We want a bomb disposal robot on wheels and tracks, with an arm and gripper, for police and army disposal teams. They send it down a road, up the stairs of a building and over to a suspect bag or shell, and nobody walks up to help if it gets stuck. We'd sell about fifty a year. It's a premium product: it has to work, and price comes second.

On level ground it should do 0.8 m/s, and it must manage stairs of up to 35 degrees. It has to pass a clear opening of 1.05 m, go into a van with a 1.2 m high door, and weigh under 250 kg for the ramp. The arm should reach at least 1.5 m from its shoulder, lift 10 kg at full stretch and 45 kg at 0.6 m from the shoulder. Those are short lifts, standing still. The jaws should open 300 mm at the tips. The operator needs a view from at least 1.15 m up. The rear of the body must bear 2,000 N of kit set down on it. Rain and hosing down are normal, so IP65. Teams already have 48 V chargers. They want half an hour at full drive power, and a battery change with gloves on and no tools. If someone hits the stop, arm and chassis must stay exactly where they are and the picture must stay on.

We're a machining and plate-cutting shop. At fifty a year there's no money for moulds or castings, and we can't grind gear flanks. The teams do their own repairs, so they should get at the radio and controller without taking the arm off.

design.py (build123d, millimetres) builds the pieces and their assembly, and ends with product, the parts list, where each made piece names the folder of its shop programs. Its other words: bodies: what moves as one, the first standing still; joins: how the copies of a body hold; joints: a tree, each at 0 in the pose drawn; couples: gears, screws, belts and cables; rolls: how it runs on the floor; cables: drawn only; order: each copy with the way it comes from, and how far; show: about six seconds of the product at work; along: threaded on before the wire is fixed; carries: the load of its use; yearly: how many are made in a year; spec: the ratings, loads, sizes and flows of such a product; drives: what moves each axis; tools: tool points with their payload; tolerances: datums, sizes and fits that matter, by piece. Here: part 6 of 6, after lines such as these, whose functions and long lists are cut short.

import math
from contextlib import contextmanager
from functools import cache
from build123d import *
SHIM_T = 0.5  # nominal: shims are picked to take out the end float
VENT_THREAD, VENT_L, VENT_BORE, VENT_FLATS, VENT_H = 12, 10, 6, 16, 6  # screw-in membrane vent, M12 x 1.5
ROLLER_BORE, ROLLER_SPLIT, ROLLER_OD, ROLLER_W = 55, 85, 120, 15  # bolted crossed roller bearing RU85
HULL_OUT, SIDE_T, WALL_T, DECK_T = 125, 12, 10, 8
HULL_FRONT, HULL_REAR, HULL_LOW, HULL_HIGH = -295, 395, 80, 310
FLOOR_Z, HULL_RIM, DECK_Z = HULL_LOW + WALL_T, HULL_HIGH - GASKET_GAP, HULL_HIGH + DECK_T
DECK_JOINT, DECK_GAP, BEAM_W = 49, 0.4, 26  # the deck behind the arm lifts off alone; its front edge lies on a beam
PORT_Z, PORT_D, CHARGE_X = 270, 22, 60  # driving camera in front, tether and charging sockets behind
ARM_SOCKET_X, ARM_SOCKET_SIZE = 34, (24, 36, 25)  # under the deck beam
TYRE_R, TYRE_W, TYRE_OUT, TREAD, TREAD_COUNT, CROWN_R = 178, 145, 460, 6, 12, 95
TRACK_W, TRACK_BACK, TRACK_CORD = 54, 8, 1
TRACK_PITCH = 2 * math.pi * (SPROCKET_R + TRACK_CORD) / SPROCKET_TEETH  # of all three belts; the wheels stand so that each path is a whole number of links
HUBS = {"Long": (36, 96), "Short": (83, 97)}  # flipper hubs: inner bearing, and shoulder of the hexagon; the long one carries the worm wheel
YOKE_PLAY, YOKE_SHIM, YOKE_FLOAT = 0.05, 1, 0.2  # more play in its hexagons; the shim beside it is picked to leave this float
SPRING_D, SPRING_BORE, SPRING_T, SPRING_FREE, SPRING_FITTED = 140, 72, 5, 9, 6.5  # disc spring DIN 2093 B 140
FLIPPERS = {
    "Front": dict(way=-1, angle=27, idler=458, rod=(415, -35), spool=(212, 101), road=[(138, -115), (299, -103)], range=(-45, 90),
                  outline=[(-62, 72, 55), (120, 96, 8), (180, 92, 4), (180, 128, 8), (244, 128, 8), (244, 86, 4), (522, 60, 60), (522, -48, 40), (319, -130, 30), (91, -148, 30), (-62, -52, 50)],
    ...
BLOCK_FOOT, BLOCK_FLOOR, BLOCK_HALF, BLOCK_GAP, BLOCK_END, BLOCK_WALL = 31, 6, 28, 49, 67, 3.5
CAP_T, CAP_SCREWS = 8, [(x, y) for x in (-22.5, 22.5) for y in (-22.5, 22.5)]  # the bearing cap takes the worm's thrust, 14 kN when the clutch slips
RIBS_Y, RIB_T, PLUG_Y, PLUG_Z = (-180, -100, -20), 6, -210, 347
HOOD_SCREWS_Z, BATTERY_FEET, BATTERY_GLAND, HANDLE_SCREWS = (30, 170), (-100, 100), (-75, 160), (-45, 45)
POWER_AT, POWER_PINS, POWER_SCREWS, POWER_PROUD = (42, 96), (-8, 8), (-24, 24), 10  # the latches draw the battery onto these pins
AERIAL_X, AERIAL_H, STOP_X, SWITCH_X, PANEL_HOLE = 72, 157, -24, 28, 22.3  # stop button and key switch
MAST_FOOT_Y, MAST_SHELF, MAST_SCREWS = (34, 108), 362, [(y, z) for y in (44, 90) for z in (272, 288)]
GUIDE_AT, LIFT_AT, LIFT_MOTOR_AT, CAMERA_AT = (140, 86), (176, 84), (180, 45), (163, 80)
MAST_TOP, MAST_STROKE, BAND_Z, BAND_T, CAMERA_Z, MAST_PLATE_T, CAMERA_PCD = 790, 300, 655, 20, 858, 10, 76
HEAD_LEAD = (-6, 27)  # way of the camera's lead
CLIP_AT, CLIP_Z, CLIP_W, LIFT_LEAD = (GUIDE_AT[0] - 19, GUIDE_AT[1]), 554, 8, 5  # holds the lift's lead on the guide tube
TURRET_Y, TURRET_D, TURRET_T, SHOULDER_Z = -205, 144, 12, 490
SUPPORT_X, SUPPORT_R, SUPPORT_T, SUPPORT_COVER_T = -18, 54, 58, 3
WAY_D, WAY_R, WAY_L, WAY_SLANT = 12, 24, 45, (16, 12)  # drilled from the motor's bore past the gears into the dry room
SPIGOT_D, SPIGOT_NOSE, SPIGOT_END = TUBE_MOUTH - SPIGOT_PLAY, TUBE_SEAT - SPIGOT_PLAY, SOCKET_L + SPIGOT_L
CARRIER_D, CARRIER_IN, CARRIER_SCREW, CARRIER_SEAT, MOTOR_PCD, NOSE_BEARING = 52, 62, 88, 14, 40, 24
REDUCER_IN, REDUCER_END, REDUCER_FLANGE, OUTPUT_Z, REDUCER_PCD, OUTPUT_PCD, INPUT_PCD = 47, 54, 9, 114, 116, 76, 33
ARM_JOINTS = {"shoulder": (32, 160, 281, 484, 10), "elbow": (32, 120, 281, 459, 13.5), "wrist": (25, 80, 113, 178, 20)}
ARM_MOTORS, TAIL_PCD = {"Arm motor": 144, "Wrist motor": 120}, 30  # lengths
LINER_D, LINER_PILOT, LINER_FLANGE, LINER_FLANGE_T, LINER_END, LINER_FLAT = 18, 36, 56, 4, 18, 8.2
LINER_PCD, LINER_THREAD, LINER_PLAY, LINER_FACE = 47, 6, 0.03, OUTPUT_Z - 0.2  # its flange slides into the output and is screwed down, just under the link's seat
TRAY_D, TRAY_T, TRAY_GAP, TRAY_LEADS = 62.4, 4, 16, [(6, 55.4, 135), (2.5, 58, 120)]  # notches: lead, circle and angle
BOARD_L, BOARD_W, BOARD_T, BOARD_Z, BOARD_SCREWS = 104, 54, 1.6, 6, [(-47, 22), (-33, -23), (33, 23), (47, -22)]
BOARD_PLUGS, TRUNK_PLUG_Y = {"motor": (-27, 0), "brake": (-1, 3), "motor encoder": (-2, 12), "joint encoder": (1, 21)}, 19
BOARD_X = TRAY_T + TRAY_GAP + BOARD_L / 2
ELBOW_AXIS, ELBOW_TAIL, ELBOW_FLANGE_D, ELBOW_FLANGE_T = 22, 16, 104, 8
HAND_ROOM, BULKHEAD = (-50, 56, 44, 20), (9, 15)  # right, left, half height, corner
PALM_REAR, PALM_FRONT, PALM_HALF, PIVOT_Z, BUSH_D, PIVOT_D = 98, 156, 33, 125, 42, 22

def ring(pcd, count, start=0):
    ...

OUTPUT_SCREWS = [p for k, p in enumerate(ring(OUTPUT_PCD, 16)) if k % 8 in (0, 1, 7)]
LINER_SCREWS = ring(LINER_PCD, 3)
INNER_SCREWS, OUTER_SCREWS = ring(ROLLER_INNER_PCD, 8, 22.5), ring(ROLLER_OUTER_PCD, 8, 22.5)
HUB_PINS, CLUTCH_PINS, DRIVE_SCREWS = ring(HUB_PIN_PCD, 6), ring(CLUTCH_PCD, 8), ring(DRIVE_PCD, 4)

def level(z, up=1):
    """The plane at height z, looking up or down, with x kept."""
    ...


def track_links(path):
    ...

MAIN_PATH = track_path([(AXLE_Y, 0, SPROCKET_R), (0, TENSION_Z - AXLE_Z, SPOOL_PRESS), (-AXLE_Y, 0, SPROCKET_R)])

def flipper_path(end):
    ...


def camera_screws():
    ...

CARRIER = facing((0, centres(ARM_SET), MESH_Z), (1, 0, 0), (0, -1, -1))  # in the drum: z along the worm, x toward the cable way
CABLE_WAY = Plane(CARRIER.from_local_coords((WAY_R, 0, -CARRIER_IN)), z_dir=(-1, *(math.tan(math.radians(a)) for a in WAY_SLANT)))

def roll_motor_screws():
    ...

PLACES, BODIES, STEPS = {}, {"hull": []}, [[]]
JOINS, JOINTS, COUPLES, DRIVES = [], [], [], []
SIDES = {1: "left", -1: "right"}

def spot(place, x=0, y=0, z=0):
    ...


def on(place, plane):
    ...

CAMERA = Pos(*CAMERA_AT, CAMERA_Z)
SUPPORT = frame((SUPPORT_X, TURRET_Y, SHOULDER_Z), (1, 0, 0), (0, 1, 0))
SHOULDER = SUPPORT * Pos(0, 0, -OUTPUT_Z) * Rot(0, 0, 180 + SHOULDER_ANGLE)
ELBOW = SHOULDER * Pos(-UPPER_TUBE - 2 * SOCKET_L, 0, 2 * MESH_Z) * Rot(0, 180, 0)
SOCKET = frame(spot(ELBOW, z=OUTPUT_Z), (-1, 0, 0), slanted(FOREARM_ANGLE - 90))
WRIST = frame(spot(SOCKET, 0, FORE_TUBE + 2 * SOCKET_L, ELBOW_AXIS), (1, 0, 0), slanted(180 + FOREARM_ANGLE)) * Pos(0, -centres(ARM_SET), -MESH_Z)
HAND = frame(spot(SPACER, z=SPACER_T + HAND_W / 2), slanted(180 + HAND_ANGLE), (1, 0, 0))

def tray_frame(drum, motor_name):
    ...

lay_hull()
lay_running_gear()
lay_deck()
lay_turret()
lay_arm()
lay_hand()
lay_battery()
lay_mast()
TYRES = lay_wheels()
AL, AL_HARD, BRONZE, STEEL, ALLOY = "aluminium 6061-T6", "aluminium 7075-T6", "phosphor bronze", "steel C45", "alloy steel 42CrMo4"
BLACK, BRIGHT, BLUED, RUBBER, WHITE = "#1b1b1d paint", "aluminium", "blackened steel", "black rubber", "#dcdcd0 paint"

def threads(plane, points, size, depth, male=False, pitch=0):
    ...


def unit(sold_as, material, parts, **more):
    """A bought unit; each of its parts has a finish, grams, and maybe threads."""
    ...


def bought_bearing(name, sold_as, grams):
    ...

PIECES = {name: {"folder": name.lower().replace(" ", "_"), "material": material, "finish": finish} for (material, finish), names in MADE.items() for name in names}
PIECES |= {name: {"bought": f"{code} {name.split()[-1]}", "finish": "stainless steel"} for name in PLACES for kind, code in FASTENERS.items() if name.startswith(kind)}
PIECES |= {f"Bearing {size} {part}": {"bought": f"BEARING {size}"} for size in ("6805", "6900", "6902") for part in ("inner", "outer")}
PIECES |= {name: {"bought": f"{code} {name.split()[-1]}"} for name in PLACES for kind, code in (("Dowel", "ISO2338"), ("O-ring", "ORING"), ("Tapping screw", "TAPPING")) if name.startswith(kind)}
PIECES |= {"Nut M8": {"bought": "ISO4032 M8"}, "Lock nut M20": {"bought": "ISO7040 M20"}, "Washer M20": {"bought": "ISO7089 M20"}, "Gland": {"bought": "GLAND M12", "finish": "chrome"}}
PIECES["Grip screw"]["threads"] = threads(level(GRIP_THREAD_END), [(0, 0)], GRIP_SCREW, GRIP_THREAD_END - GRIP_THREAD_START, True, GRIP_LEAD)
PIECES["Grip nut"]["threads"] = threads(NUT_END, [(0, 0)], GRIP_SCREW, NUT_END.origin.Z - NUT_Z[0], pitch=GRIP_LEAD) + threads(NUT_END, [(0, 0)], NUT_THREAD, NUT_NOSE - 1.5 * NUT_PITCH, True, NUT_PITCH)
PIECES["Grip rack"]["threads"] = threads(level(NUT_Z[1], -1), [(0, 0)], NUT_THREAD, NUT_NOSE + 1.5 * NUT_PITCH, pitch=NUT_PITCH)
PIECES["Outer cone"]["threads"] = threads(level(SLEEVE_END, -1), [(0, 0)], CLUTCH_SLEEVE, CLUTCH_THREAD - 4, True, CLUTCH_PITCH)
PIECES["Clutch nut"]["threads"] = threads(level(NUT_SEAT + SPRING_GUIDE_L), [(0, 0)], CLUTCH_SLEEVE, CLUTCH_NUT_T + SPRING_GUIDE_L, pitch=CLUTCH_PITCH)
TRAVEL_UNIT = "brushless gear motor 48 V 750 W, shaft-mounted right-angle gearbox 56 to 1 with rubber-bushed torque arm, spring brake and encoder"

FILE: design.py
for entry in (
    bought_bearing("Bearing 32905", "taper roller bearing 32905, 25 x 42 x 12, static 21 kN", 65),
    bought_bearing("Bearing 32906", "taper roller bearing 32906, 30 x 47 x 12, static 24 kN", 75),
    bought_bearing("Bearing 6004", "ball bearing 6004-2RS C3, 20 x 42 x 12", 69),
    bought_bearing("Bearing 6907", "ball bearing 6907-2RS, 35 x 55 x 10", 75),
    bought_bearing("Bearing 6810", "ball bearing 6810, 50 x 65 x 7", 52),
    bought_bearing("Bearing AXK1024", "needle thrust bearing AXK 1024 with washers AS and LS, 10 x 24 x 5.75, static 25 kN", 14),
    bought_bearing("Bearing AXK1528", "needle thrust bearing AXK 1528 with washers AS and LS, 15 x 28 x 5.75, static 36 kN", 17),
    bought_bearing("Bearing 7204", "angular contact bearing 7204 B, 20 x 47 x 14", 105),
    unit("sealed, bolted crossed roller bearing RU85, 55 x 120 x 15, static 29.5 kN", "bearing steel 100Cr6",
         {"Crossed roller inner": ("steel", 400, threads(level(ROLLER_W), INNER_SCREWS, 5, ROLLER_W)), "Crossed roller outer": ("steel", 600)}),
    unit("stock worm shaft, module 4, one start, hardened, with ground flanks, its ends turned to order", ALLOY, {"Drive worm": ("steel", 680)}),
    unit("stock worm wheel, throated, module 4, 33 teeth, spun-cast gear bronze, bored to order", BRONZE, {"Flipper wheel": ("bronze", 1700)}),
    unit("stock worm wheel, throated, module 4, 25 teeth, spun-cast gear bronze, bore 55 with keyway", BRONZE, {"Turret wheel": ("bronze", 1450)}),
    unit(f"disc spring DIN 2093 B, {SPRING_D} x {SPRING_BORE} x {SPRING_T}, free {SPRING_FREE} high, 24.6 kN at {SPRING_FITTED}", "spring steel", {"Clutch spring": (BLUED, 445)}),
    unit("parallel key DIN6885 B 16 x 10 x 25, steel C45", STEEL, {"Turret key": ("steel", 31)}),
    unit("set screw M6 x 10 with a brass pad, for locking on a thread", STEEL, {"Set screw M6x10": (BLUED, 1.4, threads(level(0), [(0, 0)], 6, 8.6, True))}),
    unit("sintered bronze bush 10 x 14 x 10", "sintered bronze", {"Spindle bush": ("bronze", 5)}),
    unit("shaft circlip DIN 471 25 x 1.2, groove 23.9 x 1.3", "spring steel", {"Circlip 25": (BLUED, 1.9)}, flexible=True),
    unit("shaft circlip DIN 471 20 x 1.2, groove 19 x 1.3", "spring steel", {"Circlip 20": (BLUED, 1.3)}, flexible=True),
    unit("shaft circlip DIN 471 30 x 1.5, groove 28.6 x 1.6", "spring steel", {"Circlip 30": (BLUED, 3.3)}, flexible=True),
    unit("parallel key DIN6885 A 8 x 7 x 50, steel C45", STEEL, {"Key": ("steel", 21)}),
    unit("shaft seal DIN 3760 A 35 x 47 x 7", "rubber NBR", {"Shaft seal": (RUBBER, 12)}),
    unit("shaft seal DIN 3760 A 18 x 30 x 7", "rubber NBR", {"Liner seal": (RUBBER, 6)}),
    unit("rolled spring pin 3 x 16, double shear 6.3 kN", "spring steel", {"Cross pin": (BLUED, 0.6)}),
    *[unit(f"shim ring DIN 988 {bore} x {outside} x {SHIM_T}", STEEL, {f"Shim {bore}x{outside}": ("steel", grams)}) for bore, outside, grams in ((10, 16, 0.5), (15, 21, 0.7), (25, 35, 1.8), (37, 47, 2.6))],
    unit(f"shim ring DIN 988 56 x 72 x {YOKE_SHIM}", STEEL, {"Shim 56x72": ("steel", 12.6)}),
    unit(f"shim ring for a bearing's outer ring, 32 x 37 x {SHIM_T}", STEEL, {"Shim 32x37": ("steel", 1.1)}),
    unit(f"corded rubber track belt {TRACK_W} wide, {track_links(MAIN_PATH)} links of {TRACK_PITCH:.2f}", "rubber", {"Main track": (RUBBER, 1900)}, flexible=True),
    *[unit(f"corded rubber track belt {TRACK_W} wide, {track_links(flipper_path(end))} links of {TRACK_PITCH:.2f}", "rubber", {f"{end} flipper track": (RUBBER, 50 * track_links(flipper_path(end)))}, flexible=True) for end in FLIPPERS],
    unit("ATV wheel: tubeless tyre 145/70-6 on a 6 inch steel rim", "rubber", {"Tyre": (RUBBER, 2000)}),
    unit("ATV wheel: tubeless tyre 145/70-6 on a 6 inch steel rim", "steel DC01", {"Rim": ("#c9ccd0 paint", 1100)}),
    unit(TRAVEL_UNIT, AL, {"Travel motor": ("dark grey paint", 5200), "Travel motor output": ("steel", 600)}),
    unit(TRAVEL_UNIT, "rubber NBR", {"Torque bush": (RUBBER, 15)}),
    *[unit(f"brushless gear motor 48 V 250 W 3000 rpm, planetary gearbox {fitted}", STEEL,
           {f"{kind} motor": ("dark grey paint", 1750, threads(level(-BLOCK_END - CAP_T), DRIVE_SCREWS, 5, 11)), f"{kind} motor hub": ("steel", 100)})
      for kind, fitted in (("Flipper", "50 to 1 with spring brake and encoder"), ("Turret", "35 to 1 with spring brake and multi-turn absolute encoder"))],
    *[unit(f"dc servo motor 48 V {watts} W 3000 rpm with spring brake and encoder", STEEL,
           {name: ("dark grey paint", grams, threads(level(-SPIGOT_END), ring(MOTOR_PCD, 4, 45), 4, 8) + threads(level(-SPIGOT_END - ARM_MOTORS[name], -1), ring(TAIL_PCD, 2, 90), 4, 8)), name + " hub": ("steel", 50)})
      for name, watts, grams in (("Arm motor", 125, 1000), ("Wrist motor", 80, 720))],
    unit("dc gear motor 48 V 50 W, planetary gearbox 216 to 1, spring brake and multi-turn absolute encoder", STEEL, {"Roll motor": ("dark grey paint", 650, threads(level(BULKHEAD[0]), roll_motor_screws(), 3, 7.5)), "Roll motor shaft": ("steel", 20)}),
    unit("dc gear motor 48 V 60 W, planetary gearbox 126 to 1, spring brake and multi-turn absolute encoder", STEEL, {"Grip motor": ("dark grey paint", 700), "Grip motor hub": ("steel", 25)}),
    *[unit(f"strain wave reducer built to order, high-torque gear set size {size}, {ratio} to 1, with sealed crossed roller output bearing", STEEL,
           {f"{joint.title()} reducer housing": ("steel", 2400) if size == 32 else (BLUED, 1350),
            f"{joint.title()} reducer output": ("steel", 650, threads(level(OUTPUT_Z), OUTPUT_SCREWS, 6, 13) + threads(level(OUTPUT_Z - LINER_FLANGE_T), LINER_SCREWS, 3, LINER_THREAD)),
            f"{joint.title()} reducer input": ("steel", 110, threads(level(REDUCER_IN, -1), ring(INPUT_PCD, 4), 4, 6.8))}) for joint, (size, ratio, *_) in ARM_JOINTS.items()],
    unit("electric linear actuator 24 V, 500 N, 20 mm/s, stroke 300, with spring brake and end switches", AL,
         {"Mast lift": (BRIGHT, 1100, threads(level(0, -1), [(0, 0), (LIFT_MOTOR_AT[0] - LIFT_AT[0], LIFT_AT[1] - LIFT_MOTOR_AT[1])], 6, 12)), "Mast lift rod": (BRIGHT, 300, threads(level(CAMERA_Z - MAST_PLATE_T - MAST_SHELF), [(0, 0)], 6, 14))}),
    unit("zoom camera 24 V 20 W, IP66, with pan and tilt servo motors on a supply of their own, two lamps and a slip ring", AL,
         {"Camera base": (WHITE, 550, threads(level(0, -1), camera_screws(), 5, 10)), "Camera fork": (WHITE, 700), "Camera ball": (WHITE, 600), "Camera window": ("#20262c plastic", 10), "Camera lamp": ("#101012 plastic", 5)}),
    unit("inspection camera 24 V 3 W, IP67, with lamp", AL, {"Hand camera": (BLACK, 120)}),
    unit("driving camera 24 V 3 W, IP67, M22 barrel", AL, {"Driving camera": (BLACK, 60, threads(level(0), [(0, 0)], PORT_D, WALL_T, True))}),
    unit("fibre tether socket, IP67, M22 barrel", AL, {"Tether socket": (BLACK, 50, threads(level(0), [(0, 0)], PORT_D, WALL_T, True))}),
    unit("charging socket 60 V 20 A with sunk contacts, IP67, M22 barrel", AL, {"Charging socket": (BLACK, 50, threads(level(0), [(0, 0)], PORT_D, WALL_T, True))}),
    unit("capsule slip ring, 12 ways, 48 V 5 A", "PA6-GF30", {"Slip ring rotor": ("black plastic", 20), "Slip ring stator": ("black plastic", 45)}),
    unit("absolute magnetic ring encoder 24 V, ring 80 x 55", STEEL, {"Flipper encoder ring": ("dark grey plastic", 120)}),
    unit("read head 24 V for a magnetic ring, CAN", AL, {"Flipper encoder": ("black plastic", 25)}),
    unit("absolute through-shaft encoder 5 V, SSI, bore 18 with a flat", "PA6-GF30", {"Joint encoder": ("black plastic", 18), "Joint encoder ring": ("dark grey plastic", 8)}),
    unit("dual brushless motor drive 48 V 2 x 40 A with brake outputs and stop input", AL, {"Travel drive": (BRIGHT, 800)}),
    unit("brushless servo drive 48 V 15 A with brake output and stop input", AL, {"Servo drive": (BRIGHT, 200)}),
    unit("dual dc motor drive 48 V 2 x 4 A with brake output and stop input", AL, {"Hand drive": (BRIGHT, 60)}),
    unit("dc converter 48 V to 24 V 240 W", AL, {"Converter": (BRIGHT, 380)}),
    unit("power distributor 48 V with 100 A contactor and fuses", "PA6-GF30", {"Contactor": ("black plastic", 300)}),
    unit("brake chopper for a 48 V rail, cuts in at 57 V, 30 A peak, with its 50 W resistor", AL, {"Brake chopper": (BRIGHT, 220)}),
    unit("hybrid socket with plug: 2 poles 48 V 15 A, stop line, CAN pair, video pair and 24 V pair", "PA6-GF30", {"Arm socket": ("black plastic", 45)}),
    unit("vehicle controller 24 V 15 W with CAN, video server, mast relays, stop relay and inertial sensor", AL, {"Controller": (BRIGHT, 450)}),
    unit("radio link 24 V 10 W, video and data", AL, {"Radio": (BRIGHT, 200)}),
    unit("stub aerial with M12 foot", "PC", {"Aerial": ("#b9bcc0 plastic", 90, threads(level(0), [(0, 0)], 12, 10, True))}),
    unit("emergency stop button 22 mm, 40 mm head, twist release, 2 NC", "PA6", {"Stop button": ("#c0281e plastic", 45, threads(level(0), [(0, 0)], 22, 16, True))}),
    unit("panel key switch 22 mm, 2 positions, maintained, 2 NO", "PA6", {"Key switch": ("chrome", 50, threads(level(0), [(0, 0)], 22, 16, True))}),
    unit("panel nut M22 x 1.5", "PA6", {"Panel nut": ("black plastic", 3, threads(level(5), [(0, 0)], 22, 5))}),
    unit("lithium battery pack 48 V 30 Ah with protection board, thermistor, 80 A fuse and touch-proof female contacts", "PVC", {"Cell pack": ("blue plastic", 8500)}),
    unit("floating blind-mate power inlet with shrouded pins and face seal, IP67, 2 poles, 48 V 100 A", "PA6-GF30", {"Power socket": ("black plastic", 60)}),
    unit("right-angle plug on its panel socket, 4 poles, IP67, M12", "brass C360", {"Angle plug": ("chrome", 45, threads(level(0), [(0, 0)], 12, 8, True))}),
    unit("screw-in membrane vent M12 x 1.5 with sealing ring, IP67, 4 l/min at 70 mbar", "PA6", {"Vent": ("black plastic", 2, threads(level(0), [(0, 0)], VENT_THREAD, VENT_L, True))}),
    unit("rubber cable bush for a hole of 14", "rubber NBR", {"Grommet": (RUBBER, 2)}),
    unit("rubber cable bush for a hole of 8", "rubber NBR", {"Lead bush": (RUBBER, 0.6)}),
    unit("self-adhesive cable clip for a lead of 5", "PA6", {"Cable clip": ("white plastic", 0.5)}),
    unit("folding carrying handle 50 kg, holes 90, opening 111 x 50", AL, {"Handle": (BLACK, 110, threads(level(0, -1), [(x, 0) for x in HANDLE_SCREWS], 5, 7.5)), "Handle bail": (BLACK, 55)}),
    unit("toggle latch, stainless, upright", "stainless steel 304", {"Latch": ("stainless steel", 70)}),
    unit("catch plate for toggle latch", "stainless steel 304", {"Keeper": ("stainless steel", 8)}),
):
    PIECES |= entry


def cable(d, *legs, finish=RUBBER):
    """Each leg is a body, a frame and corners in it; the corners are bent to more than three diameters."""
    corners = [(body, Vector(spot(place, *p))) for body, place, *points in legs for p in points]
    mark = lambda body, p, way: [body, [round(v, 2) for v in p], [round(v, 4) for v in way.normalized()]]
    through = [mark(*corners[0], corners[1][1] - corners[0][1])]
    for (_, a), (body, b), (_, c) in zip(corners, corners[1:], corners[2:]):
        run = min(3.2 * d * math.tan(math.radians((b - a).get_angle(c - b)) / 2), (b - a).length - 0.5, (c - b).length - 0.5)
        through += [mark(body, b - (b - a).normalized() * run, b - a), mark(body, b + (c - b).normalized() * run, c - b)]
    return {"d": d, "finish": finish, "through": through + [mark(*corners[-1], corners[-1][1] - corners[-2][1])]}


def loom(d, *points, **more):
    return cable(d, ("hull", Pos(), *points), **more)


def to_board(link, drum, motor_name, lead):
    """Legs from a drum's dry room through its cable way, past carrier and motor, to the notch of the trunk (0) or the encoder's lead (1) in the tray."""
    _, pcd, angle = TRAY_LEADS[lead]
    aside_by, notch = (-1.5, 3.2)[lead], ring(pcd, 1, angle)[0]
    start = CABLE_WAY.from_local_coords((0, 0, 7 - WAY_L)) + CARRIER.y_dir * aside_by
    return [(link, drum, tuple(start)), (link, on(drum, CARRIER), (22.3, aside_by, -CARRIER_IN - 5), (22.3, aside_by, -SPIGOT_END - 3), (pcd / 2, aside_by, -SPIGOT_END - 22)),
            (link, tray_frame(drum, motor_name), (-20, *notch), (TRAY_T + 5, *notch))]


def backward(legs):
    return [(body, place, *points[::-1]) for body, place, *points in legs[::-1]]


DRUMS = [("upper arm", SHOULDER, "Arm motor"), ("upper arm", ELBOW, "Arm motor"), ("forearm", WRIST, "Wrist motor")]
TRAYS = [(link, tray_frame(drum, motor_name)) for link, drum, motor_name in DRUMS]
TRUNK_PLUGS = (BOARD_X - BOARD_L / 2 + 4, -TRUNK_PLUG_Y, 11), (BOARD_X + BOARD_L / 2 - 4, TRUNK_PLUG_Y, 11)  # toward the drum and away from it
TRUNKS = [[(*drum[:2], (0, 0, 70), (2.7, -2.7, 8.2), (-14.5, 17, 8.2)), *to_board(*drum, 0), (*tray, TRUNK_PLUGS[0])] for drum, tray in zip(DRUMS, TRAYS)]

#   48 V, 80 A fuse: cell pack - power socket - 2 x 10 mm2 - distributor. Its contactor's coil is in series with key switch and stop button.
#   The grey lead takes the pack's management board to the controller.
#   48 V switched, each fused in the distributor: travel drive 60 A on 2 x 10 mm2; the three servo drives together 20 A; arm socket and trunk 10 A on 2 x 1.5 mm2.
#   The brake chopper hangs on the switched side: it burns what the motors feed back, also when the contactor is open, and holds the rail at 57 V.
#   Stop line, 48 V, fused 2 A: taken off behind key switch and stop button, beside the coil. It runs in the supply lead of each drive and in the trunk.
#   48 V unswitched, fused in the distributor: converter 10 A; charging socket 20 A, which also runs the arm off a flat battery.
#   24 V, 10 A: converter, enabled by the key switch's second contact - controller - radio, video of the cameras, flipper encoders, hand camera.
#   24 V switched, 5 A: the controller's stop relay, whose coil runs through the stop button's second contact - mast lift, pan and tilt.
# Loads
#   travel motors, brakes, encoders: travel drive, one lead each. Flipper and turret motors, brakes, encoders: a servo drive each.
#   shoulder, elbow, wrist motor, brake, encoders: the joint board behind that motor, 6 A at most, on the trunk. The joints' peak torque takes 4 to 5 A.
#   The controller keeps the sum on the trunk under 10 A. The video pair runs past the boards,
#   and so does the hand camera's 24 V pair, 2 x 0.14 mm2 on small plugs of its own, with an in-line fuse of 0.5 A at the controller.
#   The trunk (2 x 1.5 mm2, stop line, CAN, video, 24 V pair) starts at the arm socket: one lead from there goes to the distributor, and one with CAN, video and 24 V to the controller.
#   roll motor with brake, grip motor with brake through the slip ring, their encoders: hand drive, at the trunk's end.
#   There the hand camera's lead joins the trunk's video and 24 V pairs, and takes nothing from the drive.
#   The stop button takes the power off every drive. The brakes are fed from the stop line alone, so they close whatever a sinking arm feeds into the rail,
#   and the bridges are switched off with them; radio and video stay on.
# The trunk is loose high-flex cores in a sleeve, which twist over the liner's length. Its XT30 and PH plugs pass a hole of 12 one after the other,
# and an in-line pair of them lies under the support's cover.
CABLES = [
    loom(12, (*POWER_AT, HULL_HIGH - 18), (*POWER_AT, 240), (46, 84, 180), (46, 84, 132)),
    loom(7, (-40, 112.5, 478), (-156, 112.5, 478), (-140, 60, 420), (-129, -20, 366), (-127, -130, 347), (-126, PLUG_Y + 22, PLUG_Z), finish="grey rubber"),
    loom(3, (-93, PLUG_Y, PLUG_Z), (-76, PLUG_Y, PLUG_Z), (-76, -60, 347), (-50, 10, 286), (-50, 240, 286), (-70, 284, 274), (-70, 284, 292)),
    loom(12, (25, 65, 104), (-7, 65, 104)),
    loom(4, (30, 45, 120), (30, 45, 135), (20, -30, 135), (20, -30, 112)),
    loom(9, (-12, -82, 114), (-12, -82, 250), (50, -82, 250), (50, -82, 216)),
    loom(9, (-12, -55, 114), (-12, -55, 250), (-41, 60, 250), (-41, 60, 217)),
    loom(6, (30, 85, 120), (30, 85, 272), (30, 320, 272), (47, 320, 150), (47, 320, 112)),
    loom(6, (47, 335, 112), (47, 335, 145), (-25, 335, 145), (-25, 335, 112)),
    loom(6, (-25, 320, 112), (-25, 320, 145), (-97, 320, 145), (-97, 320, 112)),
    loom(6, (47, 355, 112), (47, 355, 262), (18, 285, 262), (18, 20, 262), (57, 20, 262)),
    loom(6, (-97, 355, 112), (-97, 355, 262), (-25, 285, 262), (-25, -20, 262), (-57, -20, 262)),
    loom(6, (-25, 355, 112), (-25, 355, 240), (10, 250, 280), (10, -20, 280), (10, -20, 333), (43, -20, 333)),
    loom(4, (20, -95, 112), (20, -95, 130), (-45, -112, 140), (-45, -112, 270), (-42, 255, 270), (-70, 300, 266), (-70, 300, 292)),
    loom(3, (-70, 312, 292), (-70, 312, 160), (-97, 337, 135), (-97, 337, 112)),
    loom(3, (-70, 290, 292), (-70, 290, 272), (-35, 240, 262), (-30, -68, 258), (-12, -68, 230), (-12, -68, 114)),
    loom(3, (-107, 224, 110), (-107, 290, 110), (-107, 290, 230), (-70, 320, 262), (-70, 320, 292)),
    loom(3, (107, -190, 110), (107, -85, 110), (100, -85, 260), (0, -60, 260), (0, 250, 260), (-70, 326, 262), (-70, 326, 292)),
    loom(3, (0, -267, 270), (0, -250, 270), (-20, -230, 274), (-18, 250, 274), (-70, 332, 268), (-70, 332, 292)),
    loom(3, (0, 367, 270), (0, 345, 270), (-70, 338, 266), (-70, 338, 292)),
    loom(3, (-75, 340, 298), (-88, 340, 298), (-84, 359, 304), (-84, 359, 352), (-40, 346, 352), (-40, 346, 334)),
    loom(3, (-24, 363, 369), (-24, 363, 356), (-80, 364, 356), (-80, 364, 270), (8, 280, 262), (8, 110, 262), (30, 64, 200), (30, 64, 120)),
    loom(3, (-28, 368, 369), (-28, 368, 357), (-82, 368, 357), (-82, 368, 274), (-70, 306, 274), (-70, 306, 292)),
    loom(6, (CHARGE_X, 367, PORT_Z), (CHARGE_X, 325, PORT_Z), (44, 295, PORT_Z), (44, 120, PORT_Z), (44, 120, 200), (62, 84, 170), (62, 84, 132)),
    loom(3, (28, 363, 369), (28, 363, 355), (-18, 363, 355), (-18, 363, 369)),
    *[loom(3, (side * AERIAL_X, 371, 405), (side * AERIAL_X, 371, 375), (side * 30, 346, 350), (side * 30, 346, 334)) for side in SIDES],
    loom(LIFT_LEAD, (-70, 344, 292), (-69, 338, 272), (-86, 372, 272), (-84, 367, 365), (40, 383, 362), (88, 353, 380), (88, 353, 445), (113, 335, 470), (114, 240, 470), (114, 187, 505), (118, 140, 534),
         *[(CLIP_AT[0], CLIP_AT[1] + y, CLIP_Z) for y in (15, -15)], (131, 50, 557), (149, 25, 552), (167, 8, 530), (182, 3, 494), (183, 3, 430), (183, 26, 430)),
    cable(5, ("hull", Pos(), (-70, 352, 292), (-65, 350, 255), (-107, 366, 255), (-88, 363, 300), (-88, 363, 370), (-88, 355, 400), (-88, 355, 440), (-105, 358, 500), (-80, 345, 560), (20, 260, 520), (118, 225, 520), (118, 217, 345), (118, 175, 345), (118, 175, 410), (158, 126, 470)),
          ("mast", CAMERA, (HEAD_LEAD[0], 40, -58), (*HEAD_LEAD, -36), (*HEAD_LEAD, 0))),
    loom(6, (83, 56, 112), (83, 56, 160), (44, 56, 160), (44, 56, 132)),
    loom(6, (30, 75, 120), (30, 75, 200), (ARM_SOCKET_X, DECK_JOINT, 240), (ARM_SOCKET_X, DECK_JOINT, HULL_RIM - SIDE_T - ARM_SOCKET_SIZE[2])),
    loom(4, (22, 61, 286), (22, 140, 286), (-50, 250, 268), (-70, 295, 268), (-70, 295, 292)),
    cable(6, ("hull", Pos(), (ARM_SOCKET_X, 21, 283), (ARM_SOCKET_X, -5, 283), (0, -60, 265), (0, TURRET_Y, 265)), ("turret", SUPPORT, (0, 0, -SUPPORT_X)), *TRUNKS[0]),
    cable(6, (*TRAYS[0], TRUNK_PLUGS[1]), (*TRAYS[1], (TRAY_T + 5, 19, -11), (TRAY_T + 5, -20, 18.5)), (*TRAYS[0], (TRAY_T + 9, -20, -18.5), (TRAY_T + 9, 19, -11)), (*TRAYS[1], TRUNK_PLUGS[1])),
    cable(6, *backward(TRUNKS[1]), ("forearm", SOCKET, (0, 0, ELBOW_AXIS), (0, 150, ELBOW_AXIS)), (*TRAYS[2], (2 * BOARD_L, 19, 11), TRUNK_PLUGS[1])),
    cable(6, *backward(TRUNKS[2]), ("hand", HAND, (-29, 0, 0), (-30, 0, -50), (-46, 0, -85), (-46, 0, -100))),
    *[cable(2.5, (*drum[:2], (-10, 19.6, 19)), *to_board(*drum, 1), (*tray, (40, -5, 28), (BOARD_X + 1, 10, 27), (BOARD_X + 1, 20, 21), (BOARD_X + 1, 21, 15.6))) for drum, tray in zip(DRUMS, TRAYS)],
    *[cable(d, (*tray, (0, y / 4, 14), (12, y / 4, 14), (26, y, 26.5), (BOARD_X + x, y, 26.5), (BOARD_X + x, y, 17))) for tray in TRAYS for d, (x, y) in zip((3, 2, 2), BOARD_PLUGS.values())],
    cable(4, ("hand", HAND, (-46, -14, -100), (-44, -16, -80), (-20, -33, -66), (19, -30, -62))),
    cable(3, ("hand", HAND, (-46, 14, -100), (-44, 16, -80), (-10, 31, -50), (0, 31, 0), (0, 48, 0))),
    cable(3, ("hand", HAND, (-46, 0, -165), (-46, 0, -176), (-20, 0, -176))),
    cable(1.5, ("gripper", HAND, (0, 15, -127), (0, 21, -127), (0, 21, -110), (0, 18, -104))),
]

product = {
    "name": "Wheel-and-track EOD robot with arm",
    "yearly": 50,
    "pieces": PIECES,
    "bodies": BODIES,
    "joins": JOINS,
    "joints": JOINTS,
    "couples": COUPLES,
    "drives": DRIVES,
    "tools": [{"on": "Palm-1", "at": spot(HAND, z=PIVOT_Z + 175), "payload_kg": 10}],
    "rolls": {"along": [0, -1, 0], "wheels": TYRES},
    "cables": CABLES,
    "order": STEPS[0],
    "tolerances": {"together": [[f"{kind} flipper hub", f"{end} flipper plate"] for kind in HUBS for end in FLIPPERS]},
    "show": [
        {"move": {"roll": 400, "front flippers": 25, "rear flippers": 25, "mast": 250}, "seconds": 1.5},
        {"move": {"shoulder": 75, "elbow": 55, "wrist": -10, "turret": -15, "grip": 20, "camera pan": -20, "camera tilt": -12, "front flippers": -20}, "seconds": 2},
        {"move": {"grip": -8, "wrist roll": 90}, "seconds": 1},
        {"move": {"shoulder": 35, "elbow": 35, "wrist": 10, "turret": 50, "camera pan": 40, "camera tilt": 10, "roll": 100}, "seconds": 2},
    ],
    "carries": [{"on": ["Rear deck-1"], "newtons": 2000}],
    "spec": {"size": [2 * TYRE_OUT, None, None], "grams": 190000, "volts": 48, "ip": 65},
}
